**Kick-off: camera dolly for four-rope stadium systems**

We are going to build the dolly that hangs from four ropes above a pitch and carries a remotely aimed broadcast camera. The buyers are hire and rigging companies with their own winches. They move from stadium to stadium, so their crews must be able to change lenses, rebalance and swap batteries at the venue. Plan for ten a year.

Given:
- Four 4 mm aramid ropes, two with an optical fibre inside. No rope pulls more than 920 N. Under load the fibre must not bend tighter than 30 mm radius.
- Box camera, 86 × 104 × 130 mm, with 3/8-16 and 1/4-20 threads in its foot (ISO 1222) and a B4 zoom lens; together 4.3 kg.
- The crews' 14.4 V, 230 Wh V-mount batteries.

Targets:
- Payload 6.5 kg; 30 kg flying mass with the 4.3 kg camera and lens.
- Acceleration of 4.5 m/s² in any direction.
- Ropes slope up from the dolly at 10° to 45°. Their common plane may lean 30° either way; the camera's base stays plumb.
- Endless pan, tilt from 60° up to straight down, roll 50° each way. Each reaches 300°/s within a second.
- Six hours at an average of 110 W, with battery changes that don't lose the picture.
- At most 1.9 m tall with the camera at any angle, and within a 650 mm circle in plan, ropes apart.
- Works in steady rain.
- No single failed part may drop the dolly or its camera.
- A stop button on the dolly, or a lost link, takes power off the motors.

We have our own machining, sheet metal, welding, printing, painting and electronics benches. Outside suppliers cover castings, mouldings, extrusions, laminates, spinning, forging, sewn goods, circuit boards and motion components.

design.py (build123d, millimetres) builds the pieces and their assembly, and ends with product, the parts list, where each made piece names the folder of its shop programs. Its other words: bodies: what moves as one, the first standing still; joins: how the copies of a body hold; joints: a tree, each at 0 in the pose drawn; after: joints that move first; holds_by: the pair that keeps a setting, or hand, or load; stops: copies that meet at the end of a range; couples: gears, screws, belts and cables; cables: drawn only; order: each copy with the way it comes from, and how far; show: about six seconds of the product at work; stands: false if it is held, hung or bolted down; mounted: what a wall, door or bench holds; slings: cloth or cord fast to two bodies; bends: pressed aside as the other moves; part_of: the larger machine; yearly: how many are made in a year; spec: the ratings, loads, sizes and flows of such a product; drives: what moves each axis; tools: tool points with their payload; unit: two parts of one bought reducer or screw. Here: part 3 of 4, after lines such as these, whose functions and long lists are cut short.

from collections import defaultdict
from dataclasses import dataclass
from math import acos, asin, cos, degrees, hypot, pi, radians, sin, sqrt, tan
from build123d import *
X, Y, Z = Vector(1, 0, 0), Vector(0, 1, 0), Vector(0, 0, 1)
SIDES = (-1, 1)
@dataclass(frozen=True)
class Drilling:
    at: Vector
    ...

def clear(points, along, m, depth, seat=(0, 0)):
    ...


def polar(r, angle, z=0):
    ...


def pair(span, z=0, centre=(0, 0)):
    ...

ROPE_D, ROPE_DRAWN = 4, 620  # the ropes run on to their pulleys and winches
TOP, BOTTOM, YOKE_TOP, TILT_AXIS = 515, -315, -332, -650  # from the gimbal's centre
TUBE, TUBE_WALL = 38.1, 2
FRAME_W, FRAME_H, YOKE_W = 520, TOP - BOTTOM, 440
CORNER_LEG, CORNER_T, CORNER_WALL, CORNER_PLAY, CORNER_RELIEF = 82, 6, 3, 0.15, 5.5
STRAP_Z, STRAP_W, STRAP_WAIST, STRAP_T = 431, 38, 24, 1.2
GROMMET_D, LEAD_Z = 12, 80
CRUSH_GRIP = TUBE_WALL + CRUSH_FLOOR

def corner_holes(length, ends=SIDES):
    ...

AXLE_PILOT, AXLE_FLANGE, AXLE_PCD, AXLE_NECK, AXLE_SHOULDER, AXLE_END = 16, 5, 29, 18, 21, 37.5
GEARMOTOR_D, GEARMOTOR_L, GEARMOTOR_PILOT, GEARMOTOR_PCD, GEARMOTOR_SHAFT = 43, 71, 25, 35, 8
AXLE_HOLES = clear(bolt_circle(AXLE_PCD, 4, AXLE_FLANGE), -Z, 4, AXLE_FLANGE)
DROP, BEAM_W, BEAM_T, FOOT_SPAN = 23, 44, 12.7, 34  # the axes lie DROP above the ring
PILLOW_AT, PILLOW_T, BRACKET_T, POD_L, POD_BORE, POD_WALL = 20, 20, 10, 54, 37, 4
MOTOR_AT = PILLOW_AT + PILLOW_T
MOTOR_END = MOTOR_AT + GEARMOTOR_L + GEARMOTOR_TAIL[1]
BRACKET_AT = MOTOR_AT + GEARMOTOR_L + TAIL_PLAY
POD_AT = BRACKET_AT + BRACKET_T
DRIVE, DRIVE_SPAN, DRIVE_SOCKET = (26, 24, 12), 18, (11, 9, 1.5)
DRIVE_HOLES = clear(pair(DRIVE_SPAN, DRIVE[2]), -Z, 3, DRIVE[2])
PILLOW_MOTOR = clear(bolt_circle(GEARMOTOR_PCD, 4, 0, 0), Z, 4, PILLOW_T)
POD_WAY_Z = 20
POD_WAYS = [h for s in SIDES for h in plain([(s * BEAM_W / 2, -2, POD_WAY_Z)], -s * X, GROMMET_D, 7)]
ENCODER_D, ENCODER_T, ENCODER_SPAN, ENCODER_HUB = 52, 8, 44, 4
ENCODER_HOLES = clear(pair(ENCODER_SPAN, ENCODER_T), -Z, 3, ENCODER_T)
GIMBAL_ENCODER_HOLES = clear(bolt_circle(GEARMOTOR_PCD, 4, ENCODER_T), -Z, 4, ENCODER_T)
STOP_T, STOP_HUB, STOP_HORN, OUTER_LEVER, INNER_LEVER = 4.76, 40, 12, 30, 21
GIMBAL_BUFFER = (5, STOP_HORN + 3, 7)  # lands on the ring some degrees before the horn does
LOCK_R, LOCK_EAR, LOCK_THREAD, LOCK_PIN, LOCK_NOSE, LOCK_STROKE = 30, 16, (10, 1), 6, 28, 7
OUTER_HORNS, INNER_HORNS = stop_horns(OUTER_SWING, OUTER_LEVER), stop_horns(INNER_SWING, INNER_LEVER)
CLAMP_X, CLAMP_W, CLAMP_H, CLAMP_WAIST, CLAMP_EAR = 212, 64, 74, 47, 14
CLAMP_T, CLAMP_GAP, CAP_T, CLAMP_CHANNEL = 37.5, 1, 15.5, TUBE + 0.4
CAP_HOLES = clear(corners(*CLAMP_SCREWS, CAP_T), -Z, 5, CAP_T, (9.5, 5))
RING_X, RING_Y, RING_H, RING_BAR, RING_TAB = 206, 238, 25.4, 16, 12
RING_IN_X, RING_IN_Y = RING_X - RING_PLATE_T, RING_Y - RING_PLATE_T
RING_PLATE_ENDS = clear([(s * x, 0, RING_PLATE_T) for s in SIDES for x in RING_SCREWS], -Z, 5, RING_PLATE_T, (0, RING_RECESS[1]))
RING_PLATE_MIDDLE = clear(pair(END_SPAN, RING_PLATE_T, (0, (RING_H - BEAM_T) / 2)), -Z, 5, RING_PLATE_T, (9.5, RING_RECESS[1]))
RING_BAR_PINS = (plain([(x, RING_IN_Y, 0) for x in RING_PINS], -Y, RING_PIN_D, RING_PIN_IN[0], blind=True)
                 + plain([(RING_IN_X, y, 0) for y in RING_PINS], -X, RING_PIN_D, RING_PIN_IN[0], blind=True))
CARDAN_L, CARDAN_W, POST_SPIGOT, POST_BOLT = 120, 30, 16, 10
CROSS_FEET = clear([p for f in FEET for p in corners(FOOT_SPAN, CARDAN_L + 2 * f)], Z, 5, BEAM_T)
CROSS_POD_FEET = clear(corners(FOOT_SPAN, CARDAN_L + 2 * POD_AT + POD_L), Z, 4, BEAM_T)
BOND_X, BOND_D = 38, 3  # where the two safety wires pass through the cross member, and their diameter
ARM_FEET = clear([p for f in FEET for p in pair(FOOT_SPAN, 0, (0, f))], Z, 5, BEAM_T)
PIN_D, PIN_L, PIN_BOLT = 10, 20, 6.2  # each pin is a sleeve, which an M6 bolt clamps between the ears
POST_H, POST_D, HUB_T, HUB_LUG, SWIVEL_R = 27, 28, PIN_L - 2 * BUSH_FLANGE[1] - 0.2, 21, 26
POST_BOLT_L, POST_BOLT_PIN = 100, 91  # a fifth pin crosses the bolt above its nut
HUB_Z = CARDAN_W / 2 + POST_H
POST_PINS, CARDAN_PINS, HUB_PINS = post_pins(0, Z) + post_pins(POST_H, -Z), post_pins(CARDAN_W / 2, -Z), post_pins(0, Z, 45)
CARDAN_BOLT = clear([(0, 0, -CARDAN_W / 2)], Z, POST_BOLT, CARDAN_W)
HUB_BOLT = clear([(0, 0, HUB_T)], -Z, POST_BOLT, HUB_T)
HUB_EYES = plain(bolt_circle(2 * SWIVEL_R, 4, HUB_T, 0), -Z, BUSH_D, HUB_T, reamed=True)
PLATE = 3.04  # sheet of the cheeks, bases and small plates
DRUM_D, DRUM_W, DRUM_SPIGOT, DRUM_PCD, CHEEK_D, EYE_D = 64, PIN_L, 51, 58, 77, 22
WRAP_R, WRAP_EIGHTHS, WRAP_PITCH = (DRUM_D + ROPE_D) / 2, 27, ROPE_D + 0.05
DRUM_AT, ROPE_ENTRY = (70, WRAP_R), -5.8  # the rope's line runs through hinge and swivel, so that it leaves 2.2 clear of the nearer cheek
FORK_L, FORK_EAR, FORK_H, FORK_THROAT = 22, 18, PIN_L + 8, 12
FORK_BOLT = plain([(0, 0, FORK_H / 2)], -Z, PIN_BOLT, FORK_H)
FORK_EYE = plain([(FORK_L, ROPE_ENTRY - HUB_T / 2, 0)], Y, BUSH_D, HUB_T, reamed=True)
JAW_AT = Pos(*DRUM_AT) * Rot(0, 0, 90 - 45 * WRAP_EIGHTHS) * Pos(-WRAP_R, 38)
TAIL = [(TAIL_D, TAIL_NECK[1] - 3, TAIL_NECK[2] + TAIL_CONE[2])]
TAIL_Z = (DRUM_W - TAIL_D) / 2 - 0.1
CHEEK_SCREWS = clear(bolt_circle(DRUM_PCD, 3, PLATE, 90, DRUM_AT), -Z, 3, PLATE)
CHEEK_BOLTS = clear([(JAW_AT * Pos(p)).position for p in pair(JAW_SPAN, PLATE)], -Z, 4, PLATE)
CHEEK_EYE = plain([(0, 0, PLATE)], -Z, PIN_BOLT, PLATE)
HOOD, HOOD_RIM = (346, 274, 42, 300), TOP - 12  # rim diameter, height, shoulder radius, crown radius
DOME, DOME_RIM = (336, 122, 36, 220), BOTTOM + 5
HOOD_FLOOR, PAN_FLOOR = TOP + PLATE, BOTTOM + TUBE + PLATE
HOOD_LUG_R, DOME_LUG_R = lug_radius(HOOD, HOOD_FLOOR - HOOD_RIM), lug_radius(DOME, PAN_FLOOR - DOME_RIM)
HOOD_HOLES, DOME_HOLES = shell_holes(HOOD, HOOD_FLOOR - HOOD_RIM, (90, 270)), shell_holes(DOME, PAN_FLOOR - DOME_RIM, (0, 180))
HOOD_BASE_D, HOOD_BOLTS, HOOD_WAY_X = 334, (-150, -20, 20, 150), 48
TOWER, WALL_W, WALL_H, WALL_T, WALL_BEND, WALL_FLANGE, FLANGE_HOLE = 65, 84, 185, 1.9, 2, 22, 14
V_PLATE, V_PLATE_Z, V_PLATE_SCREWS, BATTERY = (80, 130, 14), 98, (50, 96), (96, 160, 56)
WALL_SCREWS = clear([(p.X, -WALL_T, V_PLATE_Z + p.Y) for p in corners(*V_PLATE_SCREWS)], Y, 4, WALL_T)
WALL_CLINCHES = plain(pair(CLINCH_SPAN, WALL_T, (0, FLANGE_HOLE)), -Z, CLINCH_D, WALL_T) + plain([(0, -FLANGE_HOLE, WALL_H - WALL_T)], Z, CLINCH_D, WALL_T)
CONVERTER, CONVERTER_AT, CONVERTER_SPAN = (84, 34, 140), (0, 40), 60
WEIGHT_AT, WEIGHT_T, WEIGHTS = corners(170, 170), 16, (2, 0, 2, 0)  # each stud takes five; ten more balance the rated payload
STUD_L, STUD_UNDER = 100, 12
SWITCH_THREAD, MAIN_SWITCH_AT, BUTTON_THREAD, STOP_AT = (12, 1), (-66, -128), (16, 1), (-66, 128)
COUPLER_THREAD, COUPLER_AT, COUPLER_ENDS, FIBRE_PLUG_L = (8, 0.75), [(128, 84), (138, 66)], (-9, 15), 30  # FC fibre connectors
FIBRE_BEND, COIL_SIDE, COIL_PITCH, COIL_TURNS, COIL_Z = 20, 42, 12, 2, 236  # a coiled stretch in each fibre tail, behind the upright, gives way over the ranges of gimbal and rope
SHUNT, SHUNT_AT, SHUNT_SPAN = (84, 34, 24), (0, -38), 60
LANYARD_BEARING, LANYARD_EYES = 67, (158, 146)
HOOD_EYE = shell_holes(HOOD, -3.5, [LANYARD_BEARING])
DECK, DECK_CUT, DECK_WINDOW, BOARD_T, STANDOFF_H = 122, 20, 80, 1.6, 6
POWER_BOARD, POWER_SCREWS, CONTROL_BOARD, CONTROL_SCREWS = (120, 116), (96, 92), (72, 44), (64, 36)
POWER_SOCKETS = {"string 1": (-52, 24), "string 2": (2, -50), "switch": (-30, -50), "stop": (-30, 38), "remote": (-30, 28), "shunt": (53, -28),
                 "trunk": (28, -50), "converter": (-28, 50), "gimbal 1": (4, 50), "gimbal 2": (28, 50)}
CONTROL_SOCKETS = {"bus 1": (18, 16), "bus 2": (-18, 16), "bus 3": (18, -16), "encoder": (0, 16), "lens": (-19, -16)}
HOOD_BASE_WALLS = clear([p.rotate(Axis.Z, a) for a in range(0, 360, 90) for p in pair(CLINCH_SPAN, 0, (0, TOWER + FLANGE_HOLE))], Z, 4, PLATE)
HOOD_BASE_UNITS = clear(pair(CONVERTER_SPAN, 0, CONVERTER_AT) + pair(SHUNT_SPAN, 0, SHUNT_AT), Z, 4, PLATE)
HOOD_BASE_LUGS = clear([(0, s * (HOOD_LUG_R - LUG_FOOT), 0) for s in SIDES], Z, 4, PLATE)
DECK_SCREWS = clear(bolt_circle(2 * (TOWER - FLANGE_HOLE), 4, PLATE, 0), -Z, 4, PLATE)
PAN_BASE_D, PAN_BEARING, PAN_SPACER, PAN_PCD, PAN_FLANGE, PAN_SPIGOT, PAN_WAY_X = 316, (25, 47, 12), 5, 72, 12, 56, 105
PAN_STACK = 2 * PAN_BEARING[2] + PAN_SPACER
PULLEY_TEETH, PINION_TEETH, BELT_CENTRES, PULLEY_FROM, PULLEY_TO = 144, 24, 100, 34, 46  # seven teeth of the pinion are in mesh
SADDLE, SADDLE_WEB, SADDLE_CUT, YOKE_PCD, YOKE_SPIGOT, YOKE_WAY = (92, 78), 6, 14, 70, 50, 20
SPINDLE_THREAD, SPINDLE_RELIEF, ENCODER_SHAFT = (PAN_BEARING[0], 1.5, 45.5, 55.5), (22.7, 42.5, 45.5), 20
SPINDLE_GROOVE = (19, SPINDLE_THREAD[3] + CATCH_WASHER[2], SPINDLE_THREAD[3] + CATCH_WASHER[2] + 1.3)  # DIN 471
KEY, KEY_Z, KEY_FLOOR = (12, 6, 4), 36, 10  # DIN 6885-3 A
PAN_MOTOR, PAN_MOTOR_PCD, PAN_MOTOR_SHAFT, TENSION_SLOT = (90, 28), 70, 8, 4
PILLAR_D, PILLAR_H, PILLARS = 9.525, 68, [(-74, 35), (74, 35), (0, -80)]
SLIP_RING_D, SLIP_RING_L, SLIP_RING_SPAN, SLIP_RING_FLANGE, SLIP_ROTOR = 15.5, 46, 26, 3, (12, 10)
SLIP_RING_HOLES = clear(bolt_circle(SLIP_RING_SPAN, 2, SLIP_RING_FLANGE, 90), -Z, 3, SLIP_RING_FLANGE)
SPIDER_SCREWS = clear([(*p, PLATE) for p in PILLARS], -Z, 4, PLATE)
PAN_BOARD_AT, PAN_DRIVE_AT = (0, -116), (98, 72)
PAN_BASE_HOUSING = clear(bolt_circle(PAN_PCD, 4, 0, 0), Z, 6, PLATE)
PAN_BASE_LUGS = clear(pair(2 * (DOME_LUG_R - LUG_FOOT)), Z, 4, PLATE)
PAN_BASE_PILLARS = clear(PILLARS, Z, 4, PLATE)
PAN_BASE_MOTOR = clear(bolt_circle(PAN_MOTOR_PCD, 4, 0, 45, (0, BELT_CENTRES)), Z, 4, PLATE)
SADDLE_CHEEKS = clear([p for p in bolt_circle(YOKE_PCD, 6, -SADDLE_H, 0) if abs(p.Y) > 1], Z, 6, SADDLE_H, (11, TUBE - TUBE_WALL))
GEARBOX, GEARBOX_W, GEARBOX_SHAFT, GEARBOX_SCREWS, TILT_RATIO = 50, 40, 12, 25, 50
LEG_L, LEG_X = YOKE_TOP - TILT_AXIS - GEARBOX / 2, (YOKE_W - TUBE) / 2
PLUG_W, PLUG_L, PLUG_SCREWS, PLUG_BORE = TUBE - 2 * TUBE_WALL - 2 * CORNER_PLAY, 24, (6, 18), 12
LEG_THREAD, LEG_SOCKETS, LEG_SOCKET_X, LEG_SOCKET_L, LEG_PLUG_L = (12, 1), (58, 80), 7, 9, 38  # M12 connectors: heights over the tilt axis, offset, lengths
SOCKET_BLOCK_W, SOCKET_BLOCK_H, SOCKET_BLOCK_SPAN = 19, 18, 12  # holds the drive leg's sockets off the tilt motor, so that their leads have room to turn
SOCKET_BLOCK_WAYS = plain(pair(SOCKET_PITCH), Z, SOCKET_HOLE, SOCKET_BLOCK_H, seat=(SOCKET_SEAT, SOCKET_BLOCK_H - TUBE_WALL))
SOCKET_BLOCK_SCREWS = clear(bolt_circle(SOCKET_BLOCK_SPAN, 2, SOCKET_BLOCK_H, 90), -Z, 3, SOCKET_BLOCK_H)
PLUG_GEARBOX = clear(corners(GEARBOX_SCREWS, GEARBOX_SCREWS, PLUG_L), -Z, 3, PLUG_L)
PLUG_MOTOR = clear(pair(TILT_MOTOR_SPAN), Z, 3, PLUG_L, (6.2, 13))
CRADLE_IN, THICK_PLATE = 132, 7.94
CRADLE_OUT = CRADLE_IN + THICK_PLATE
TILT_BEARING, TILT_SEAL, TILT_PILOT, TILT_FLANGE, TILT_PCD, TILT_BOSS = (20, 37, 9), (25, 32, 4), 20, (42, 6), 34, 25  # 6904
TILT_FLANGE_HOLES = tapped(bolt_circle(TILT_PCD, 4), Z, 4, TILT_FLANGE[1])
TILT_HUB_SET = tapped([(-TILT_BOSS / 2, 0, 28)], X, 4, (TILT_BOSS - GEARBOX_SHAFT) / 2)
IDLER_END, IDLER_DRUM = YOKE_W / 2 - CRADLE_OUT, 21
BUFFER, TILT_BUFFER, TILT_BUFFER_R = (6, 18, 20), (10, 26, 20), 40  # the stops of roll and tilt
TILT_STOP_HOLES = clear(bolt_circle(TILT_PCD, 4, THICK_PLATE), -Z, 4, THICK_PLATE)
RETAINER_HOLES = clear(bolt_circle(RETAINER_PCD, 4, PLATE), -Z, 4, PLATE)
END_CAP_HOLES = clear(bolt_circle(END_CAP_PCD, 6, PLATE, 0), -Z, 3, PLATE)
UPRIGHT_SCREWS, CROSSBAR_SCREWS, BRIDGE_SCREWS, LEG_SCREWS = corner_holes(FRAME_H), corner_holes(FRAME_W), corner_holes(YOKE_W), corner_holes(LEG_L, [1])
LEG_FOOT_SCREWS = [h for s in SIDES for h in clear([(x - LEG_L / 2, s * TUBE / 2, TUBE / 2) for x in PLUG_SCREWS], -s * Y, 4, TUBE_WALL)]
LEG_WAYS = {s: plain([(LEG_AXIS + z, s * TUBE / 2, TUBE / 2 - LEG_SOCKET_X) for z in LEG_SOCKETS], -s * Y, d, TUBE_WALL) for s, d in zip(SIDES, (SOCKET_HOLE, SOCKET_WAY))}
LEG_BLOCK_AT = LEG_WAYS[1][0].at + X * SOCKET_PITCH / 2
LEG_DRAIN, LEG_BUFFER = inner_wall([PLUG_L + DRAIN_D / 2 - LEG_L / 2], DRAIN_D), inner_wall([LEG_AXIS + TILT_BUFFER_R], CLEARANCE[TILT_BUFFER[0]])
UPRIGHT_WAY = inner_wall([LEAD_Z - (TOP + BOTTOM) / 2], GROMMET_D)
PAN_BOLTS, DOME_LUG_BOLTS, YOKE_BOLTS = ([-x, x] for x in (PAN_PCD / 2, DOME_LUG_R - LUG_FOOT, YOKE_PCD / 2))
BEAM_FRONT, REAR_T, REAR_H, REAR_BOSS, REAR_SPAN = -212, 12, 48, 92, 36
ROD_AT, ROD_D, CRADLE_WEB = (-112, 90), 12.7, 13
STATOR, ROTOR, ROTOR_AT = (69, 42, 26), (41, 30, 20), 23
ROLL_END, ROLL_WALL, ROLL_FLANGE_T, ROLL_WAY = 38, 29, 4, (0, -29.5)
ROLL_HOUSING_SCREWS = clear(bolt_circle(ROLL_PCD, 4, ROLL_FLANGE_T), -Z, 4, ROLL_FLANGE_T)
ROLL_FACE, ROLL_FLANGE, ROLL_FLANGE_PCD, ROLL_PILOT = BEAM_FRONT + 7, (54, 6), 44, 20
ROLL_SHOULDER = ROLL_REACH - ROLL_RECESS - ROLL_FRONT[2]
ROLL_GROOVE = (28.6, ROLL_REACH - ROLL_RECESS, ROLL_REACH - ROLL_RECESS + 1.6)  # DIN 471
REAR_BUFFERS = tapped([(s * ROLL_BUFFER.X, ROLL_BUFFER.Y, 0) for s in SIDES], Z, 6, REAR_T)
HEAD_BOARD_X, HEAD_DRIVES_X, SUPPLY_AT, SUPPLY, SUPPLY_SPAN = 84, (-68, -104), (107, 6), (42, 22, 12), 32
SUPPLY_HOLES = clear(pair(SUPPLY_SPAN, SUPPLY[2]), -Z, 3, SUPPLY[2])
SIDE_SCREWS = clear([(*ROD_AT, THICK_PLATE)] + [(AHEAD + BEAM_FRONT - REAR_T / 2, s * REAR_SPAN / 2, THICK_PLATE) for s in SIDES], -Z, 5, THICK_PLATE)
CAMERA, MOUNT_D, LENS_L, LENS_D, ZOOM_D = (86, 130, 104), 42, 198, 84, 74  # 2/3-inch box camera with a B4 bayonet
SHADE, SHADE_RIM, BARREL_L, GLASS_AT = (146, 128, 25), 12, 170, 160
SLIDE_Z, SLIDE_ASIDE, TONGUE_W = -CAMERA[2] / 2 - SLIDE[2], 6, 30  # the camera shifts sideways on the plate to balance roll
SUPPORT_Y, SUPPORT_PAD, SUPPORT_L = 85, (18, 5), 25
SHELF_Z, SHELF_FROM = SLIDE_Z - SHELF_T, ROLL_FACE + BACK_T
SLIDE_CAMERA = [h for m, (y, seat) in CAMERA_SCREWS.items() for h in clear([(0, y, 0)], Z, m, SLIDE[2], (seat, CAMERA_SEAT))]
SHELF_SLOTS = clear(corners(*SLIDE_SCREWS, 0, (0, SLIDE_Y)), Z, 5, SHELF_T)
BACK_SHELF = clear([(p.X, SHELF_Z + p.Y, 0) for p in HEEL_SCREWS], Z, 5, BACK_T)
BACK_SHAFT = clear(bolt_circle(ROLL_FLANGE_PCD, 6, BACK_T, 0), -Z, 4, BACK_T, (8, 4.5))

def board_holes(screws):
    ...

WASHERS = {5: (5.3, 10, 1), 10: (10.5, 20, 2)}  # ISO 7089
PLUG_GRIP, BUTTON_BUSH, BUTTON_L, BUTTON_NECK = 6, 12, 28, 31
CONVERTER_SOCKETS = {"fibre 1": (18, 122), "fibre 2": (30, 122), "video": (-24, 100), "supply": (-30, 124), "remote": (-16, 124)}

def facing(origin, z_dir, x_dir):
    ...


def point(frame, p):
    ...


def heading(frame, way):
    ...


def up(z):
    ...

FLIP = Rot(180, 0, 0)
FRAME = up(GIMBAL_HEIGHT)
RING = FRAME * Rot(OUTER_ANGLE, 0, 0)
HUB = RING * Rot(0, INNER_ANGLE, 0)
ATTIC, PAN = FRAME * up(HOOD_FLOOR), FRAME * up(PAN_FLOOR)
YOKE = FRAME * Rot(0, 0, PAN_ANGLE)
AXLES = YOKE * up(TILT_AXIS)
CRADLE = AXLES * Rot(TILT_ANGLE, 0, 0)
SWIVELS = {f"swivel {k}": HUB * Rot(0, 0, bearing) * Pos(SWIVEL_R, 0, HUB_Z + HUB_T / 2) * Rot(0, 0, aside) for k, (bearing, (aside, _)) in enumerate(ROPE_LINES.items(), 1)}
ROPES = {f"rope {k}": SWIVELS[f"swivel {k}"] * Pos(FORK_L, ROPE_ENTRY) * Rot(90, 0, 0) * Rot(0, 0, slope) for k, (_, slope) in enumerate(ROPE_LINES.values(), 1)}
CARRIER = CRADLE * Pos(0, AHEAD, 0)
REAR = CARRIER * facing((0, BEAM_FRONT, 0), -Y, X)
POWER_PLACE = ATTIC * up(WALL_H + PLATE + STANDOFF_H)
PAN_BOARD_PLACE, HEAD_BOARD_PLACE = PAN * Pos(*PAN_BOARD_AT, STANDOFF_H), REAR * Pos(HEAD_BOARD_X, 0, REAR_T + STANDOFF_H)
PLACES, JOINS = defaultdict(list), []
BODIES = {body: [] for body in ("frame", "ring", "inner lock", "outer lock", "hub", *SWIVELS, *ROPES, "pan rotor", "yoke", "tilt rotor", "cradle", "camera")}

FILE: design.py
class Bench:
    """Steps of assembly. Ways are given in the coordinates of the piece that is put."""

    def __init__(self):
        self.steps = []

    def unit(self, parts, way=Z, travel=40, **more):
        names = []
        for piece, body, place in parts:
            PLACES[piece].append(place)
            names.append(f"{piece}-{len(PLACES[piece])}")
            BODIES[body].append(names[-1])
        self.steps.append({"put": names, **(more or {"from": heading(parts[0][2], way), "travel": travel} if self.steps else {})})
        return names

    def put(self, piece, body, place, way=Z, travel=40, **more):
        return self.unit([(piece, body, place)], way, travel, **more)[0]

    def screws(self, piece, body, place, holes, rise=0.0):
        names = []
        for way in dict.fromkeys(tuple(h.along) for h in holes):
            spots = [Plane(h.at + h.along * (h.seat[1] - rise), z_dir=-h.along).location for h in holes if tuple(h.along) == way]
            names += self.unit([(piece, body, place * spot) for spot in spots], Z, int(piece.rpartition("x")[2]) + 2 if " screw M" in piece else 14)
        return names

    def nuts(self, piece, body, place, holes, grip, travel=22):
        return self.unit([(piece, body, place * Plane(h.at + h.along * grip, z_dir=h.along).location) for h in holes], Z, travel)

    def bushes(self, body, place, eyes, owner):
        """A flanged bush in each end of each eye."""
        ends = eyes + [Drilling(h.at + h.along * h.depth, -h.along, h.d, h.depth) for h in eyes]
        JOINS.extend([bush, owner, "press"] for bush in self.screws("Flanged bush", body, place, ends))

    def hub_screw(self, body, place, shaft):
        self.put("Set screw M3x3", body, place * facing((0, shaft / 2 + 3, ENCODER_T / 2), Y, X), Z, 20)

    def bearing(self, name, inner, outer, place, way, travel, shaft=None, housing=None, fits=("press", "glue")):
        rings = self.unit([(f"{name} inner ring", inner, place), (f"{name} outer ring", outer, place)], way, travel)
        JOINS.extend([ring, other, join] for ring, other, join in zip(rings, (shaft, housing), fits) if other)
        return rings

    def board(self, piece, body, place, screws):
        self.screws("Board standoff", body, place, board_holes(screws), -BOARD_T - STANDOFF_H)
        self.put(piece, body, place)
        self.screws("Cap screw M3x6", body, place, board_holes(screws))

    def module(self, piece, body, place, holes, travel=40):
        self.put(piece, body, place, Z, travel)
        self.screws("Button screw M3x16", body, place, holes)

    def corners(self, body, place, length):
        """The plate pairs in both ends of a crossbar."""
        for s in SIDES:
            for side in SIDES:
                first = s * side < 0
                self.put("Corner plate", body, place * facing((s * length / 2, side * (TUBE / 2 - TUBE_WALL), 0), -side * Y, -s * X if first else Z), -X if first else -Y, CORNER_LEG)
        self.screws("Button screw M4x8", body, place, corner_holes(length))

    def sleeves(self, body, wall, xs):
        """Crush sleeves for the bolts through a tube's wall."""
        self.unit([("Crush sleeve", body, wall * Pos(x, 0, TUBE) * FLIP) for x in xs], -Z)

    def take(self, name, other, frame=None, way=Z, travel=40, **more):
        straight = {} if frame is None else {"from": heading(frame, way), "travel": travel}
        self.steps += [{"group": name, "steps": other.steps}, {"put": ["@" + name], **straight, **more}]


def fit_axle(bench, body, station, stop=None, horns=()):
    axle = bench.put("Gimbal axle", body, station)
    if stop:
        plate = station * up(AXLE_FLANGE)
        bench.put(stop, body, plate)
        bench.screws("Cap screw M4x16", body, station, AXLE_HOLES, STOP_T)
        bench.screws("Gimbal buffer", body, plate, horns)
        bench.screws("Button screw M5x12", body, plate, horns, GIMBAL_BUFFER[2])
    else:
        bench.screws("Cap screw M4x12", body, station, AXLE_HOLES)
    return axle


def encoder_place(station):
    return RING * station * up(PILLOW_AT) * Rot(0, 180, 45)


def fit_gearmotor(bench, body, turned, station, axle, lock=None):
    """Pillow block, bearing and gearmotor, with the axis's plunger or its encoder."""
    place, motor = RING * station * up(PILLOW_AT), RING * station * up(MOTOR_AT)
    block = bench.put("Lock block" if lock else "Pillow block", "ring", place)
    bench.bearing("Gimbal bearing", body, "ring", turned * station * up(AXLE_SHOULDER), -Z, 15, axle, block, ("glue", "press"))
    if lock:
        bench.unit([("Lock plunger", "ring", motor * Pos(0, LOCK_R)), ("Lock plunger pin", lock, motor * Pos(0, LOCK_R))])
    bench.unit([("Gimbal gearmotor", "ring", motor), ("Gimbal gearmotor shaft", body, turned * station)], Z, 50)
    if lock:
        bench.screws("Button screw M4x25", "ring", place, PILLOW_MOTOR)
    else:
        bench.unit([("Gimbal encoder", "ring", encoder_place(station)), ("Gimbal encoder hub", body, encoder_place(station))])
        bench.screws("Button screw M4x35", "ring", encoder_place(station), GIMBAL_ENCODER_HOLES)


def build_hub(bench):
    post, hub, foot, cross = Bench(), Bench(), HUB * up(CARDAN_W / 2), HUB * up(HUB_Z) * Rot(0, 0, 45)
    bench.put("Cardan block", "hub", HUB)
    column = post.put("Hub post", "hub", foot)
    JOINS.extend([pin, column, "press"] for pin in post.screws("Post pin", "hub", foot, POST_PINS))
    bench.take("post", post, HUB)
    hub.bushes("hub", cross, HUB_EYES, hub.put("Rope hub", "hub", cross))
    for name, place in SWIVELS.items():
        fork = Bench()
        fork.bushes(name, place, FORK_EYE, fork.put("Swivel fork", name, place))
        hub.put("Hinge pin", name, place * up(-PIN_L / 2))
        hub.take(f"fork of {name}", fork, place, X, 25)
        hub.screws("Cap screw M6x40", name, place, FORK_BOLT)
        hub.nuts("Lock nut M6", name, place, FORK_BOLT, FORK_H)
    bench.take("rope hub", hub, HUB)
    bolt = bench.screws("Cap screw M10x100", "hub", HUB, CARDAN_BOLT)[0]
    bench.screws("Washer M10", "hub", cross, HUB_BOLT)
    bench.put("Lock nut M10", "hub", cross * up(HUB_T + WASHERS[10][2]))
    JOINS.append([bench.put("Post pin", "hub", PLACES["Cap screw M10x100"][0] * facing((0, 0, -POST_BOLT_PIN), Y, X), Z, 16), bolt, "press"])


def build_gimbal(bench):
    inner = [facing((0, s * CARDAN_L / 2, 0), s * Y, -s * X) for s in SIDES]
    for k, (station, stop, lock) in enumerate(zip(inner, (None, "Inner stop"), (None, "inner lock")), 1):
        drive = Bench()
        fit_gearmotor(drive, "hub", HUB, station, fit_axle(bench, "hub", HUB * station, stop, INNER_HORNS), lock)
        bench.take(f"inner drive {k}", drive, RING * station)
    bench.hub_screw("hub", encoder_place(inner[0]), AXLE_NECK)
    beam = RING * up(-DROP - BEAM_T)
    bench.put("Cross member", "ring", beam, -Z)
    for station in inner:
        bench.put("Motor bracket", "ring", RING * station * up(BRACKET_AT), Z, 30)
    bench.screws("Button screw M5x20", "ring", beam, CROSS_FEET)
    for k, station in enumerate(inner, 1):
        pod, place = Bench(), RING * station * up(POD_AT)
        case = pod.put("Drive pod", "ring", place)
        pod.module("Servo drive", "ring", place * up(POD_L - POD_WALL) * FLIP, DRIVE_HOLES, 50)
        JOINS.extend([bush, case, "press"] for bush in pod.screws("Cable bush", "ring", place, POD_WAYS))
        bench.take(f"drive pod {k}", pod, place, Z, 20)
    bench.screws("Button screw M4x20", "ring", beam, CROSS_POD_FEET)
    bench.put("Red cap", "ring", beam * FLIP, Z, 15)
    level = RING * up(-DROP - RING_H / 2)
    ends = [level * facing((0, s * RING_IN_Y, 0), s * Y, -s * X) for s in SIDES]
    for place in ends:
        bench.put("Ring plate", "ring", place)
        bench.screws("Cap screw M5x16", "ring", place, RING_PLATE_MIDDLE)
    for k, turn in enumerate((Rot(0, 0, 0), Rot(0, 0, 180), Rot(180, 0, 0), Rot(0, 180, 0)), 1):
        pinned, place = Bench(), level * turn
        bar = pinned.put("Ring bar", "ring", place)
        JOINS.extend([pin, bar, "press"] for pin in pinned.screws("Spring pin", "ring", place, RING_BAR_PINS))
        bench.take(f"ring bar {k}", pinned, path=[heading(place, -7 * Y), heading(level, -40 * Z)])
    for place in ends:
        bench.screws("Cap screw M5x16", "ring", place, RING_PLATE_ENDS)
    for k, (s, stop, lock) in enumerate(zip(SIDES, (None, "Outer stop"), (None, "outer lock")), 1):
        station, side, clamp = facing((s * CLAMP_X, 0, 0), -s * X, -s * Y), Bench(), Bench()
        arm, plate = beam * facing((s * CLAMP_X, 0, 0), Z, s * Y), level * facing((s * RING_IN_X, 0, 0), s * X, s * Y)
        clamp.put("Pivot clamp", "frame", FRAME * facing((s * CLAMP_X, 0, 0), s * X, s * Y))
        fit_gearmotor(side, "frame", FRAME, station, fit_axle(clamp, "frame", FRAME * station, stop, OUTER_HORNS), lock)
        side.put("Motor arm", "ring", arm, -Z)
        side.put("Motor bracket", "ring", RING * station * up(BRACKET_AT), Z, 30)
        side.screws("Button screw M5x20", "ring", arm, ARM_FEET)
        side.put("Ring plate", "ring", plate)
        side.screws("Cap screw M5x16", "ring", plate, RING_PLATE_MIDDLE)
        bench.take(f"ring side {k}", side, plate, Z, 130)
        bench.screws("Cap screw M5x16", "ring", plate, RING_PLATE_ENDS)
        bench.take(f"pivot {k}", clamp, plate, Z, 40)
        if not lock:
            bench.hub_screw("frame", encoder_place(station), AXLE_NECK)


def build_terminations(bench):
    for name, place in ROPES.items():
        arm, near, far = Bench(), place * up(DRUM_W / 2), place * up(-DRUM_W / 2 - PLATE)
        arm.put("Rope cheek", name, far)
        arm.put("Rope drum", name, place * Pos(*DRUM_AT))
        arm.put("Tail jaw", name, place * JAW_AT * up(-DRUM_W / 2))
        arm.put("Tail socket", name, place * JAW_AT * facing((0, 0, TAIL_Z), Y, Z), X)
        arm.put("Rope cheek", name, near)
        arm.screws("Button screw M3x12", name, near, CHEEK_SCREWS)
        arm.screws("Button screw M3x12", name, far, clear([h.at - Z * PLATE for h in CHEEK_SCREWS], Z, 3, PLATE))
        arm.screws("Button screw M4x35", name, near, CHEEK_BOLTS)
        arm.nuts("Lock nut M4", name, near, CHEEK_BOLTS, DRUM_W + 2 * PLATE)
        bench.put("Hinge pin", name, place * up(-PIN_L / 2), Z, PIN_L + 1)
        bench.take(f"termination of {name}", arm, place, X, 30)
        bench.screws("Cap screw M6x35", name, near, CHEEK_EYE)
        bench.nuts("Lock nut M6", name, near, CHEEK_EYE, PIN_L + 2 * PLATE, 10)


def build_uprights(bench):
    for k, s in enumerate(SIDES, 1):
        place = FRAME * facing((s * FRAME_W / 2, 0, (TOP + BOTTOM) / 2), -s * X, Z)
        tube = bench.put("Upright", "frame", place, -Z)
        cap = FRAME * facing((s * (CLAMP_X + CLAMP_T + CLAMP_GAP), 0, 0), s * X, s * Y)
        JOINS.extend([[f"Pivot clamp-{k}", tube, "clamp"], [bench.put("Clamp cap", "frame", cap), tube, "clamp"]])
        bench.screws("Cap screw M5x20", "frame", cap, CAP_HOLES)
        bench.screws("Grommet", "frame", place, UPRIGHT_WAY)


def build_pan_unit():
    bench, bar, base = Bench(), FRAME * up(BOTTOM), PAN * up(-PLATE)
    bench.put("Bottom crossbar", "frame", bar)
    bench.sleeves("frame", bar * up(TUBE) * FLIP, PAN_BOLTS)
    bench.corners("frame", bar, FRAME_W)
    bench.put("Pan base", "frame", base)
    bench.unit([("Trunk grommet", "frame", PAN * Pos(p)) for p in pair(2 * PAN_WAY_X)])
    housing = bench.put("Pan housing", "frame", PAN)
    bench.screws("Cap screw M6x20", "frame", base, PAN_BASE_HOUSING[::2], CRUSH_GRIP)
    bench.screws("Cap screw M6x12", "frame", base, PAN_BASE_HOUSING[1::2])
    bench.unit([("Cover lug", "frame", PAN * Rot(0, 0, a) * Pos(DOME_LUG_R, 0)) for a in (0, 180)])
    bench.screws("Cap screw M4x12", "frame", base, PAN_BASE_LUGS, TUBE_WALL)
    bench.bearing("Pan bearing", "yoke", "frame", PAN, Z, 40, "Pan spindle-1")  # both inner rings are a push fit, which the nut can move for the preload
    bench.unit([("Bearing spacer", "frame", PAN * up(PAN_BEARING[2])), ("Inner spacer", "yoke", PAN * up(PAN_BEARING[2]))])
    bench.bearing("Pan bearing", "yoke", "frame", PAN * up(PAN_BEARING[2] + PAN_SPACER), Z, 40, "Pan spindle-1")
    JOINS.append([bench.put("Pan circlip", "frame", PAN * up(PAN_STACK)), housing, "snap"])
    turned = YOKE * up(PAN_FLOOR)
    spindle = bench.put("Pan spindle", "yoke", turned, -Z, 110)
    bench.put("Pulley key", "yoke", turned * facing((KEY_FLOOR, 0, KEY_Z), X, Z), path=[heading(turned, 4 * X), [0, 0, 40]])
    bench.put("Pan pulley", "yoke", turned)
    bench.put("Preload nut", "yoke", PAN * up(PULLEY_TO))
    bench.put("Catch washer", "yoke", PAN * up(SPINDLE_THREAD[3]))
    JOINS.append([bench.put("Spindle circlip", "yoke", PAN * up(SPINDLE_GROOVE[1])), spindle, "snap"])
    motor = PAN * Pos(0, BELT_CENTRES)
    rotor = bench.unit([("Pan motor", "frame", motor), ("Pan motor rotor", "pan rotor", motor)], Y, 60)[1]
    JOINS.append([bench.put("Pan pinion", "pan rotor", motor), rotor, "glue"])
    bench.put("Pan belt", "frame", PAN * up((PULLEY_FROM + PULLEY_TO) / 2), in_place="wound")  # endless: laid over both pulleys, then tensioned by sliding the motor
    bench.screws("Cap screw M4x10", "frame", base, PAN_BASE_MOTOR)
    bench.unit([("Spider pillar", "frame", PAN * Pos(*p)) for p in PILLARS])
    bench.screws("Cap screw M4x10", "frame", base, PAN_BASE_PILLARS)
    bench.board("Stabiliser board", "frame", PAN_BOARD_PLACE, CONTROL_SCREWS)
    bench.module("Servo drive", "frame", PAN * Pos(*PAN_DRIVE_AT), DRIVE_HOLES)
    spider, capsule, top = Bench(), Bench(), PAN * up(PILLAR_H)
    spider.put("Encoder spider", "frame", top)
    spider.unit([("Axis encoder", "frame", top * FLIP), ("Axis encoder hub", "yoke", top * FLIP)])
    spider.screws("Button screw M3x12", "frame", top * FLIP, ENCODER_HOLES)
    bench.take("pan encoder", spider, top, Z, 30)
    bench.screws("Cap screw M4x10", "frame", top, SPIDER_SCREWS)
    bench.hub_screw("yoke", top * FLIP, ENCODER_SHAFT)
    rotor = capsule.unit([("Slip ring", "frame", top * up(PLATE)), ("Slip ring rotor", "yoke", top * up(PLATE))])[1]
    sleeve = capsule.put("Rotor sleeve", "yoke", top * up(PLATE - SLIP_RING_L - SLIP_ROTOR[1]), -Z)
    JOINS.extend([sleeve, other, "press"] for other in (rotor, spindle))
    bench.take("slip ring", capsule, top, Z, 60)
    bench.screws("Button screw M3x6", "frame", top * up(PLATE), SLIP_RING_HOLES)
    bench.put("Pan dome", "frame", FRAME * up(DOME_RIM), Z, 130)
    bench.screws("Button screw M4x10", "frame", FRAME * up(DOME_RIM), DOME_HOLES)
    return bench

def build_top_unit():
    bench, bar, base = Bench(), FRAME * up(TOP) * FLIP, FRAME * up(TOP)
    bench.put("Top crossbar", "frame", bar)
    bench.sleeves("frame", bar, HOOD_BOLTS)
    bench.corners("frame", bar, FRAME_W)
    bench.put("Hood base", "frame", base)
    bolts = clear([(x, 0, -CRUSH_GRIP) for x in HOOD_BOLTS], Z, 6, CRUSH_GRIP)
    bench.screws("Cap screw M6x20", "frame", base, bolts)
    bench.nuts("Lock nut M6", "frame", base, bolts, CRUSH_GRIP + PLATE)
    bench.unit([("Trunk grommet", "frame", ATTIC * Pos(p)) for p in pair(2 * HOOD_WAY_X)])
    bench.unit([("Cover lug", "frame", ATTIC * Rot(0, 0, a) * Pos(HOOD_LUG_R, 0)) for a in (90, 270)])
    bench.screws("Cap screw M4x10", "frame", base, HOOD_BASE_LUGS)
    bench.put("Main switch", "frame", ATTIC * Pos(*MAIN_SWITCH_AT) * FLIP, -Z)
    bench.put("Switch nut", "frame", base * Pos(*MAIN_SWITCH_AT) * FLIP)
    button = base * Pos(*STOP_AT) * FLIP
    bench.unit([("Stop button", "frame", button), ("Stop button head", "frame", button * up(BUTTON_NECK))])
    bench.put("Button nut", "frame", ATTIC * Pos(*STOP_AT))
    for spot in COUPLER_AT:
        bench.put("Fibre coupler", "frame", base * Pos(*spot), -Z)
        bench.put("Coupler nut", "frame", ATTIC * Pos(*spot))
    for end, turn in zip(COUPLER_ENDS, (FLIP, Rot())):
        bench.unit([("Fibre plug", "frame", base * Pos(*spot, end) * turn) for spot in COUPLER_AT])
    for spot, count in zip(WEIGHT_AT, WEIGHTS):
        bench.put("Stud M6x100", "frame", ATTIC * Pos(spot) * up(STUD_L - STUD_UNDER))
        bench.put("Lock nut M6", "frame", base * Pos(spot) * FLIP)
        for k in range(count):
            bench.put("Trim weight", "frame", ATTIC * Pos(spot) * up(k * WEIGHT_T), Z, STUD_L)
        bench.put("Lock nut M6", "frame", ATTIC * Pos(spot) * up(count * WEIGHT_T), Z, STUD_L)
    bench.put("Fibre converter", "frame", ATTIC * Pos(*CONVERTER_AT))
    bench.put("Shunt regulator", "frame", ATTIC * Pos(*SHUNT_AT))
    bench.screws("Cap screw M4x10", "frame", base, HOOD_BASE_UNITS)
    walls = [ATTIC * Rot(0, 0, a) * Pos(0, TOWER) for a in range(0, 360, 90)]
    mount = facing((0, 0, V_PLATE_Z), Y, -X)
    for k, place in enumerate(walls, 1):
        wall = Bench()
        sheet = wall.put("Chassis wall", "frame", place)
        JOINS.extend([nut, sheet, "press"] for nut in wall.screws("Clinch nut", "frame", place, WALL_CLINCHES))  # clinched: the sheet flows into each nut's undercut
        wall.put("Battery plate", "frame", place * mount)
        wall.screws("Button screw M4x8", "frame", place, WALL_SCREWS)
        bench.take(f"battery wall {k}", wall, place, Z, 200)
    bench.screws("Cap screw M4x10", "frame", base, HOOD_BASE_WALLS)
    bench.put("Chassis deck", "frame", ATTIC * up(WALL_H))
    bench.screws("Button screw M4x8", "frame", ATTIC * up(WALL_H), DECK_SCREWS)
    bench.board("Power board", "frame", POWER_PLACE, POWER_SCREWS)
    for k, place in enumerate(walls, 1):
        JOINS.append([bench.put("Battery", "frame", place * mount, Y, 170), f"Battery plate-{k}", "snap"])  # the plate's sprung latch; its plug takes both poles as the battery slides home
    return bench


def build_yoke(bench):
    saddle, bridge, yoke = YOKE * up(YOKE_TOP + SADDLE_WEB), YOKE * up(YOKE_TOP) * FLIP, Bench()
    bench.put("Yoke saddle", "yoke", saddle, -Z)
    bench.screws("Cap screw M6x16", "yoke", saddle, SADDLE_CHEEKS)
    yoke.put("Yoke bridge", "yoke", bridge)
    yoke.sleeves("yoke", bridge, YOKE_BOLTS)
    yoke.put("Yoke grommet", "yoke", bridge * FLIP)
    yoke.corners("yoke", bridge, YOKE_W)
    for s, name in zip(SIDES, ("Drive leg", "Idler leg")):
        place = YOKE * facing((s * YOKE_W / 2, 0, YOKE_TOP - LEG_L / 2), -s * X, Z)
        yoke.put(name, "yoke", place, -X, CORNER_LEG)
        yoke.screws("Button screw M4x8", "yoke", place, LEG_SCREWS)
    idler = PLACES["Idler leg"][0]
    for way in LEG_WAYS[-1][::-1]:
        socket = idler * facing(way.at, -way.along, X)
        yoke.put("Leg socket", "yoke", socket, path=[heading(socket, -13 * Z), heading(idler, -70 * X)])
        yoke.put("Socket nut", "yoke", socket)
        yoke.put("Leg plug", "yoke", socket * up(LEG_SOCKET_L))
    bench.take("yoke", yoke, YOKE, -Z, 50)
    bench.screws("Cap screw M6x20", "yoke", bridge, clear(pair(YOKE_PCD, CRUSH_GRIP), -Z, 6, CRUSH_GRIP))


def build_cradle():
    bench, shaft_at, back = Bench(), REAR * up(BEAM_FRONT - ROLL_FACE), REAR * up(REAR_T)
    beam = bench.put("Rear beam", "cradle", REAR)
    bench.bearing("Roll bearing", "camera", "cradle", shaft_at * up(ROLL_SHOULDER), Z, 20, "Roll shaft-1", beam)
    shaft = bench.put("Roll shaft", "camera", shaft_at, -Z, 70)
    JOINS.append([bench.put("Roll circlip", "camera", shaft_at * up(ROLL_GROOVE[1]), Z, 55), shaft, "snap"])
    JOINS.append([bench.put("Roll rotor", "camera", shaft_at * up(ROTOR_AT), Z, 50), shaft, "glue"])
    can = Bench()
    housing = can.put("Roll housing", "cradle", back)
    can.bearing("Roll tail bearing", "camera", "cradle", back * up(ROLL_WALL), -Z, 45, shaft, housing)
    JOINS.append([can.put("Roll stator", "cradle", back * up(1), -Z), housing, "glue"])
    bench.take("roll motor", can, back, Z, 55)
    bench.screws("Cap screw M4x12", "cradle", back, ROLL_HOUSING_SCREWS)
    bench.unit([("Axis encoder", "cradle", back * up(ROLL_END)), ("Axis encoder hub", "camera", back * up(ROLL_END))])
    bench.screws("Button screw M3x16", "cradle", back * up(ROLL_END), ENCODER_HOLES)
    bench.hub_screw("camera", back * up(ROLL_END), ENCODER_SHAFT)
    bench.board("Stabiliser board", "cradle", HEAD_BOARD_PLACE, CONTROL_SCREWS)
    for x in HEAD_DRIVES_X:
        bench.module("Servo drive", "cradle", back * Pos(x, 0), DRIVE_HOLES)
    bench.module("Camera supply", "cradle", REAR * Pos(*SUPPLY_AT) * FLIP, SUPPLY_HOLES)
    bench.screws("Head buffer", "cradle", REAR, REAR_BUFFERS)
    bench.screws("Cap screw M6x30", "cradle", REAR, REAR_BUFFERS, BUFFER[2])
    bracket, plate = Bench(), CARRIER * facing((0, ROLL_FACE, 0), Y, -X)
    bracket.put("Back plate", "camera", plate)
    bracket.put("Camera shelf", "camera", CARRIER * up(SHELF_Z), Y)
    bracket.screws("Button screw M5x20", "camera", plate, BACK_SHELF)
    bench.take("camera bracket", bracket, CRADLE, Y, 20)
    bench.screws("Cap screw M4x14", "camera", plate, BACK_SHAFT)
    for k, (s, name) in enumerate(zip(SIDES, ("Tilt hub", "Idler axle")), 1):
        side, place, stub = Bench(), CRADLE * facing((min(s * CRADLE_IN, s * CRADLE_OUT), 0, 0), X, Y), CRADLE * facing((s * CRADLE_OUT, 0, 0), s * X, Z)
        side.put("Cradle side", "cradle", place)
        side.put(name, "cradle", stub)
        side.screws("Cap screw M4x14", "cradle", stub, TILT_FLANGE_HOLES, THICK_PLATE)
        bench.take(f"cradle side {k}", side, stub, Z, 30)
        if s < 0:
            bench.put("Cradle rod", "cradle", CRADLE * Pos(0, *ROD_AT), X, 20)
        bench.screws("Button screw M5x16", "cradle", CRADLE, clear([(s * CRADLE_OUT, h.at.X, h.at.Y) for h in SIDE_SCREWS], -s * X, 5, THICK_PLATE))
    drive, box, stub = Bench(), AXLES * Pos(-LEG_X, 0), PLACES["Tilt hub"][0]
    plug = box * up(GEARBOX / 2)
    drive.put("Motor plug", "yoke", plug)
    rotor = drive.unit([("Tilt motor", "yoke", plug * up(PLUG_L)), ("Tilt motor rotor", "tilt rotor", plug * up(PLUG_L))])[1]
    drive.screws("Button screw M3x16", "yoke", plug, PLUG_MOTOR)
    JOINS.append([drive.unit([("Tilt gearbox", "yoke", box), ("Tilt gearbox input", "tilt rotor", box), ("Tilt gearbox output", "cradle", stub)], -Z)[1], rotor, "press"])  # a push fit on the shaft's flat
    drive.screws("Cap screw M3x30", "yoke", plug, PLUG_GEARBOX)
    bench.take("tilt drive", drive, stub, Z, 40)
    stop = PLACES["Idler axle"][0] * up(IDLER_DRUM)
    bench.put("Tilt stop", "cradle", stop, Z, 70)
    bench.screws("Button screw M4x20", "cradle", stop, TILT_STOP_HOLES)
    idler, place = Bench(), AXLES * facing((LEG_X - TUBE / 2, 0, 0), X, Y)
    housing = idler.put("Idler housing", "yoke", place)
    idler.bearing("Tilt bearing", "cradle", "yoke", place * up(TUBE - TILT_BEARING[2]), Z, 20, "Idler axle-1")
    idler.put("Bearing retainer", "yoke", place * up(TUBE))
    idler.screws("Button screw M4x8", "yoke", place * up(TUBE), RETAINER_HOLES)
    JOINS.append([idler.put("Tilt seal", "yoke", place * up(1), -Z), housing, "press"])  # drawn as it sits: its rubber jacket is 0.2 over the bore
    idler.unit([("Tilt encoder", "yoke", place * FLIP), ("Tilt encoder hub", "cradle", place * FLIP)])
    idler.screws("Button screw M3x16", "yoke", place * FLIP, ENCODER_HOLES)
    bench.take("tilt idler", idler, place, Z, 60)
    cap = PLACES["Idler axle"][0] * up(IDLER_END)
    bench.put("Axle cap", "cradle", cap)
    bench.screws("Button screw M3x8", "cradle", cap, END_CAP_HOLES)
    bench.hub_screw("cradle", place * FLIP, TILT_BOSS)
    return bench


def build_socket_block(bench):
    """The tilt motor's leads, with their sockets on, are fed out through the leg's wall before the motor goes up."""
    block, place = Bench(), PLACES["Drive leg"][0] * facing(LEG_BLOCK_AT, Y, X)
    sockets = [place * Pos(way.at) * up(SOCKET_BLOCK_H) for way in SOCKET_BLOCK_WAYS]
    block.put("Socket block", "yoke", place)
    for socket in sockets:
        block.put("Leg socket", "yoke", socket, -Z)
        block.put("Socket nut", "yoke", socket)
    bench.take("socket block", block, place)
    bench.screws("Button screw M3x20", "yoke", place, SOCKET_BLOCK_SCREWS)
    for socket in sockets:
        bench.put("Leg plug", "yoke", socket * up(LEG_SOCKET_L))


def build_camera(bench):
    camera, lens, slide, shelf, mount = Bench(), Bench(), CARRIER * up(SLIDE_Z), CARRIER * up(SHELF_Z), CARRIER * facing((0, 0, 0), Y, -X)
    body = camera.put("Camera", "camera", CARRIER)
    camera.put("Balance plate", "camera", slide, -Z)
    for name, hole in zip(("Large camera screw", "Small camera screw"), SLIDE_CAMERA):
        camera.screws(name, "camera", slide, [hole])
    camera.put("Lens support", "camera", CARRIER * Pos(0, SUPPORT_Y, -ZOOM_D / 2 - SUPPORT_PAD[1]))
    camera.put("Thin nut M6", "camera", slide * Pos(0, SUPPORT_Y) * FLIP)
    bench.take("camera", camera, CRADLE, Y, 170)
    bench.screws("Washer M5", "camera", shelf, SHELF_SLOTS)
    bench.screws("Button screw M5x14", "camera", shelf, SHELF_SLOTS, 1)
    barrel = lens.unit([("Zoom lens", "camera", mount), ("Zoom lens glass", "camera", mount * up(GLASS_AT))])[0]
    bench.take("lens", lens, CRADLE, Y, 110, turn={"at": list(CRADLE.position), "axis": heading(CRADLE, Y), "angle": -60})
    JOINS.append([barrel, body, "snap"])  # a bayonet, locked by the ring on the camera
    bag = bench.put("Rain bag", "cradle", CRADLE, -Y, 260)
    zips = [bench.put(name, "cradle", CRADLE, s * Z, 120) for s, name in zip(SIDES, ("Lower zip", "Upper zip"))]
    collar = bench.put("Rain collar", "cradle", CRADLE, Y, 250)
    sleeve = bench.put("Lens sleeve", "cradle", CRADLE, Y, 190)
    strap = bench.put("Sleeve strap", "camera", mount * up(LENS_L - SHADE_RIM), in_place="wound")
    JOINS.extend([tape, cloth, "sew"] for tape in zips for cloth in (bag, collar))
    JOINS.extend([[sleeve, collar, "sew"], [strap, sleeve, "sew"], [strap, barrel, "tie"]])  # the strap is closed by hook and loop


LINE = Bench()
build_hub(LINE)
build_gimbal(LINE)
build_terminations(LINE)
build_uprights(LINE)
LINE.take("pan unit", build_pan_unit(), FRAME, -Z, 100)
LINE.take("top unit", build_top_unit(), FRAME, Z, 100)
for upright in PLACES["Upright"]:
    LINE.screws("Button screw M4x8", "frame", upright, UPRIGHT_SCREWS)
build_yoke(LINE)
LINE.take("cradle", build_cradle(), YOKE, -Z, 110)
for leg in PLACES["Drive leg"] + PLACES["Idler leg"]:
    LINE.screws("Button screw M4x8", "yoke", leg, LEG_FOOT_SCREWS)
build_socket_block(LINE)
LINE.screws("Set screw M4x6", "cradle", PLACES["Tilt hub"][0], TILT_HUB_SET, 6 - TILT_HUB_SET[0].depth)  # only now: until then the hub slides on its shaft to suit the legs
LINE.put("Tilt buffer", "yoke", PLACES["Idler leg"][0] * Pos(LEG_BUFFER[0].at), X)
LINE.screws("Button screw M10x40", "yoke", PLACES["Idler leg"][0], LEG_BUFFER, TILT_BUFFER[2])
build_camera(LINE)
LINE.put("Hood", "frame", FRAME * up(HOOD_RIM), Z, 260)
LINE.screws("Thumb screw", "frame", FRAME * up(HOOD_RIM), HOOD_HOLES)
LINE.put("Guard strap", "frame", FRAME * up(STRAP_Z), in_place="wound")
JOINS.extend(["Guard strap-1", f"Upright-{k}", "tie"] for k in (1, 2))  # closed by hook and loop


# ================================================================ ropes and wiring
def via(body, frame, *points):
    return [(body, point(frame, p)) for p in points]


def lead(d, stops, finish="black rubber", bend=0):
    """A cable along straight runs, with each corner rounded."""
    spots = [p for _, p in stops]
    ways = [(b - a).normalized() for a, b in zip(spots, spots[1:])]
    runs = [(b - a).length for a, b in zip(spots, spots[1:])]
    slopes = [0] + [tan(radians(a.get_angle(b)) / 2) for a, b in zip(ways, ways[1:])] + [0]
    through = [(stops[0][0], spots[0], ways[0])]
    for k in range(1, len(spots) - 1):
        back = slopes[k] * min(bend or 4.5 * d, 0.97 * runs[k - 1] / (slopes[k - 1] + slopes[k]), 0.97 * runs[k] / (slopes[k] + slopes[k + 1]))
        through += [(stops[k][0], spots[k] - ways[k - 1] * back, ways[k - 1]), (stops[k][0], spots[k] + ways[k] * back, ways[k])]
    through.append((stops[-1][0], spots[-1], ways[-1]))
    return {"d": d, "finish": finish, "through": [[body, list(p), list(way)] for body, p, way in through]}


def rope(body, place):
    """It comes in under the drum and takes three and three eighths turns, which leave under a third of its pull to the socket even when wet."""
    path = [((ROPE_DRAWN, 0, ROPE_ENTRY), -X)]
    path += [(Vector(DRUM_AT) + polar(WRAP_R + 0.1, -90 - 45 * k, ROPE_ENTRY + WRAP_PITCH * k / 8), polar(1, 180 - 45 * k)) for k in range(WRAP_EIGHTHS + 1)]
    path += [(point(JAW_AT, (0, y, TAIL_Z)), Vector(heading(JAW_AT, Y))) for y in TAIL[0][1:]]
    return {"d": ROPE_D, "finish": "grey plastic", "through": [[body, list(point(place, p)), heading(place, way)] for p, way in path]}


def safety_wire(s, first, second):
    """A slack steel loop through two drums and the cross member, which holds the ring if a pin, fork, hub or bolt lets go. Without its link"""
    def through_drum(body, way):
        x, y = DRUM_AT[0], DRUM_AT[1] - 12
        return via(body, ROPES[body], (38, -34, -42 * way), (x, y, -42 * way), (x, y, 30 * way))

    def ring(*spots):
        return via("ring", RING, *((s * (BOND_X + x), s * y, z) for x, y, z in spots))

    return lead(BOND_D, ring((0, 0, -30), (0, 0, 8)) + through_drum(first, -1) + via("hub", HUB, (s * 135, 0, 85)) + through_drum(second, 1)[::-1]
                + ring((26, 0, 8), (26, 0, -50), (0, 0, -50), (0, 0, -31)), "stainless steel")


def socket(body, place, spot, rise):
    """From a board's socket straight up."""
    return via(body, place, (*spot, BOARD_T), (*spot, rise))


def hood_wiring():
    def board(name, pole=(0, 0)):
        return socket("frame", POWER_PLACE, [a + b for a, b in zip(POWER_SOCKETS[name], pole)], rise)

    def converter(name, out):
        x, z = CONVERTER_SOCKETS[name]
        face = CONVERTER_AT[1] - CONVERTER[1] / 2 - 8
        return via("frame", ATTIC, (x, face, z), (x, face - out, z))

    def down_a_corner(i, j, aside=0):
        return via("frame", ATTIC, (i * gap, j * (gap + aside), over), (i * gap, j * (gap + aside), 165))

    def frame_run(s, y, to):
        """Through the top crossbar, past its crush sleeve, and down an upright."""
        x, z, past = s * (FRAME_W / 2 - 20), TOP - 20, 11.5 * y / abs(y)
        return via("frame", FRAME, (s * HOOD_WAY_X, y / 2, TOP + 45), (s * HOOD_WAY_X, y / 2, z), (s * 135, past, z), (s * 156, past, z), (s * 176, y, z), (x, y, z), (x, y, to))

    def coil(x, y, z):
        """The corners of a square spiral, which round off into a helix."""
        square = [(x, y), (x, y + COIL_SIDE), (x + COIL_SIDE, y + COIL_SIDE), (x + COIL_SIDE, y)]
        return [(*square[n % 4], z + COIL_PITCH * n / 4) for n in range(4 * COIL_TURNS + 1)]

    rise, plate_top, gap, low = 44, V_PLATE_Z + V_PLATE[1] / 2, TOWER + 2, BOTTOM + 20
    over = WALL_H + PLATE + STANDOFF_H + rise
    cables = []
    for k, (x, y) in enumerate(((0, -3.6), (-3.6, 0))):
        first, second = ATTIC * Rot(0, 0, 180 * k), ATTIC * Rot(0, 0, 180 * k + 90)
        for wall, s, finish in ((first, 1, "red rubber"), (second, -1, "black rubber")):
            cables.append(lead(3.5, board(f"string {k + 1}", (s * x, s * y)) + via("frame", wall, (0, TOWER + 7, over), (0, TOWER + 7, plate_top)), finish))
        cables.append(lead(3.5, via("frame", first, (-35, TOWER + 7, plate_top), (-35, TOWER + 7, WALL_H + 4)) + via("frame", second, (35, TOWER + 7, WALL_H + 4), (35, TOWER + 7, plate_top)), "red rubber"))
    for s in SIDES:
        x, y = MAIN_SWITCH_AT[0] + 8 * s, MAIN_SWITCH_AT[1]
        cables.append(lead(4.5, board("switch", (3.6 * s, 0)) + via("frame", ATTIC, (x, y + 30, over - 10), (x, y, 70), (x, y, 24)), "red rubber"))
    cables.append(lead(4, board("stop") + via("frame", ATTIC, (STOP_AT[0], STOP_AT[1] - 30, over - 10), (*STOP_AT, 70), (*STOP_AT, BUTTON_L - PLATE))))
    cables.append(lead(4, board("converter") + down_a_corner(-1, 1) + via("frame", ATTIC, (-52, 48, 150), (-57, -7, 124)) + converter("supply", 22)[::-1]))
    cables.append(lead(4, board("remote") + down_a_corner(-1, 1, -6) + via("frame", ATTIC, (-45, 44, 156), (-16, -7, 156)) + converter("remote", 22)[::-1]))
    cables.append(lead(5, board("shunt") + down_a_corner(1, -1, -10) + via("frame", ATTIC, (30, -30, 100), (30, SHUNT_AT[1], SHUNT[2]))))
    cables.append(lead(8, board("trunk") + down_a_corner(1, -1, 16) + via("frame", ATTIC, (50, -50, 120)) + frame_run(1, -6, low)
                       + via("frame", PAN, (PAN_WAY_X, -3, low - PAN_FLOOR), (PAN_WAY_X, -3, 50), (75, -90, 50)) + socket("frame", PAN_BOARD_PLACE, CONTROL_SOCKETS["bus 1"], 44)[::-1], bend=25))
    cables.append(lead(4, converter("video", 22) + frame_run(-1, -6, low) + via("frame", PAN, (-PAN_WAY_X, -5, low - PAN_FLOOR), (-PAN_WAY_X, -5, 70), (-40, 0, 78), (-9, 0, 78))))
    for k, s in enumerate(SIDES, 1):
        pod, drive = (s * (CARDAN_L / 2 + POD_AT + z) for z in (POD_WAY_Z, POD_L - POD_WALL - DRIVE[2] - DRIVE_SOCKET[2]))
        cables.append(lead(5, board(f"gimbal {k}") + down_a_corner(s, 1, 7) + via("frame", ATTIC, (s * 54, 50, 120)) + frame_run(s, 7, LEAD_Z)
                           + via("frame", FRAME, (s * 222, 0, LEAD_Z), (s * 185, 0, LEAD_Z), (s * 178, s * 34, 50))
                           + via("ring", RING, (s * 170, s * 42, 10), (s * 145, s * 29, -17), (s * 85, s * 29, -17), (s * 40, s * 90, -17), (s * 36, s * 160, -17),
                                 (s * 50, pod, -4), (s * 2, pod, -4), (s * 2, drive, -4)), bend=15.5))
    for k, (body, (x, y)) in enumerate(zip(("rope 1", "rope 3"), COUPLER_AT), 1):
        low_end, high_end = (end + s * FIBRE_PLUG_L for s, end in zip(SIDES, COUPLER_ENDS))
        riser = (216, 28 + 4 * k)
        cables.append(lead(2, via(body, ROPES[body] * JAW_AT, (0, TAIL[0][2], TAIL_Z), (0, TAIL[0][2] + 30, TAIL_Z))
                           + via("frame", FRAME, (180, 20 + 4 * k, 150), (*riser, 200), *coil(*riser, COIL_Z - (k - 1) * COIL_PITCH / 2), (*riser, 290),
                                 (178, 40 + 4 * k, 375), (178, 42 + 4 * k, TOP - 78), (x, y, TOP - 68), (x, y, TOP + low_end)), "yellow plastic", FIBRE_BEND))
        cables.append(lead(2, via("frame", ATTIC, (x, y, high_end - PLATE), (x, y, 110), (47, 51, 105), (47, -25, 110)) + converter(f"fibre {k}", 40)[::-1], "yellow plastic", FIBRE_BEND))
    eye, (outer, inner) = HOOD_EYE[0], LANYARD_EYES
    cables.append(lead(1.5, via("frame", FRAME * up(HOOD_RIM), eye.at, polar(outer, LANYARD_BEARING, eye.at.Z))  # the hood's lanyard, without its swaged stops
                       + via("frame", ATTIC, *(polar(r, LANYARD_BEARING, z) for r, z in ((outer, 20), (outer - 10, 160), (inner - 10, 160), (inner, 20), (inner, -PLATE)))), "stainless steel"))
    return cables


def gimbal_wiring():
    def into_pod(s, end, z):
        return via("ring", RING, (s * 29, end * 160, z - 13), (s * 42, end * way, z), (s * 4, end * way, z), (s * 4, end * drive, z))

    def encoder(k, *spots):
        return via("ring", PLACES["Gimbal encoder"][k], *(polar(GEARMOTOR_D / 2 + out, 160, ENCODER_T / 2) for out in (0, 13))) + via("ring", RING, *spots)

    back, way, drive = (CARDAN_L / 2 + z for z in (MOTOR_END, POD_AT + POD_WAY_Z, POD_AT + POD_L - POD_WALL - DRIVE[2] - DRIVE_SOCKET[2]))
    cables = [lead(3, via("ring", RING, (0, -back, 5), (0, -drive, 5))),
              lead(3, via("ring", RING, (0, back, -4), (-12, way, -4), (-44, way, -4), (-27, 160, -19), (-27, -140, -19)) + into_pod(-1, -1, 0)[1:]),
              lead(2.5, encoder(0, (29, -130, -13)) + into_pod(1, -1, -2)),
              lead(2.5, encoder(1, (-150, 29, -10), (-85, 29, -10), (-34, 90, -10)) + into_pod(-1, 1, 1))]
    for s in SIDES:
        cables.append(lead(3, via("ring", RING, (s * (CLAMP_X - MOTOR_END), 0, 0), (s * 56, 0, 0), (s * 44, 70, -13), (s * 29, 105, -15)) + into_pod(s, 1, s)))
    return cables


def pan_wiring():
    def board(name, rise):
        return socket("frame", PAN_BOARD_PLACE, CONTROL_SOCKETS[name], rise)

    (x, y), side, level = PAN_DRIVE_AT, DRIVE[1] / 2 + DRIVE_SOCKET[2], PILLAR_H - ENCODER_T / 2
    return [lead(7, board("bus 2", 62) + via("frame", PAN, (-20, -35, 78), (-4.5, -7.8, 78))),
            lead(5, board("bus 3", 28) + via("frame", PAN, (125, -60, 20), (125, 15, 6), (x, 35, 6), (x, y - side, 6))),
            lead(6, via("frame", PAN, (x, y + side, 6), (x, BELT_CENTRES + 10, 6), (PAN_MOTOR[0] / 2, BELT_CENTRES + 4, 10))),
            lead(3, board("encoder", 53) + via("frame", PAN, (24, -70, level), (12, -23, level)))]
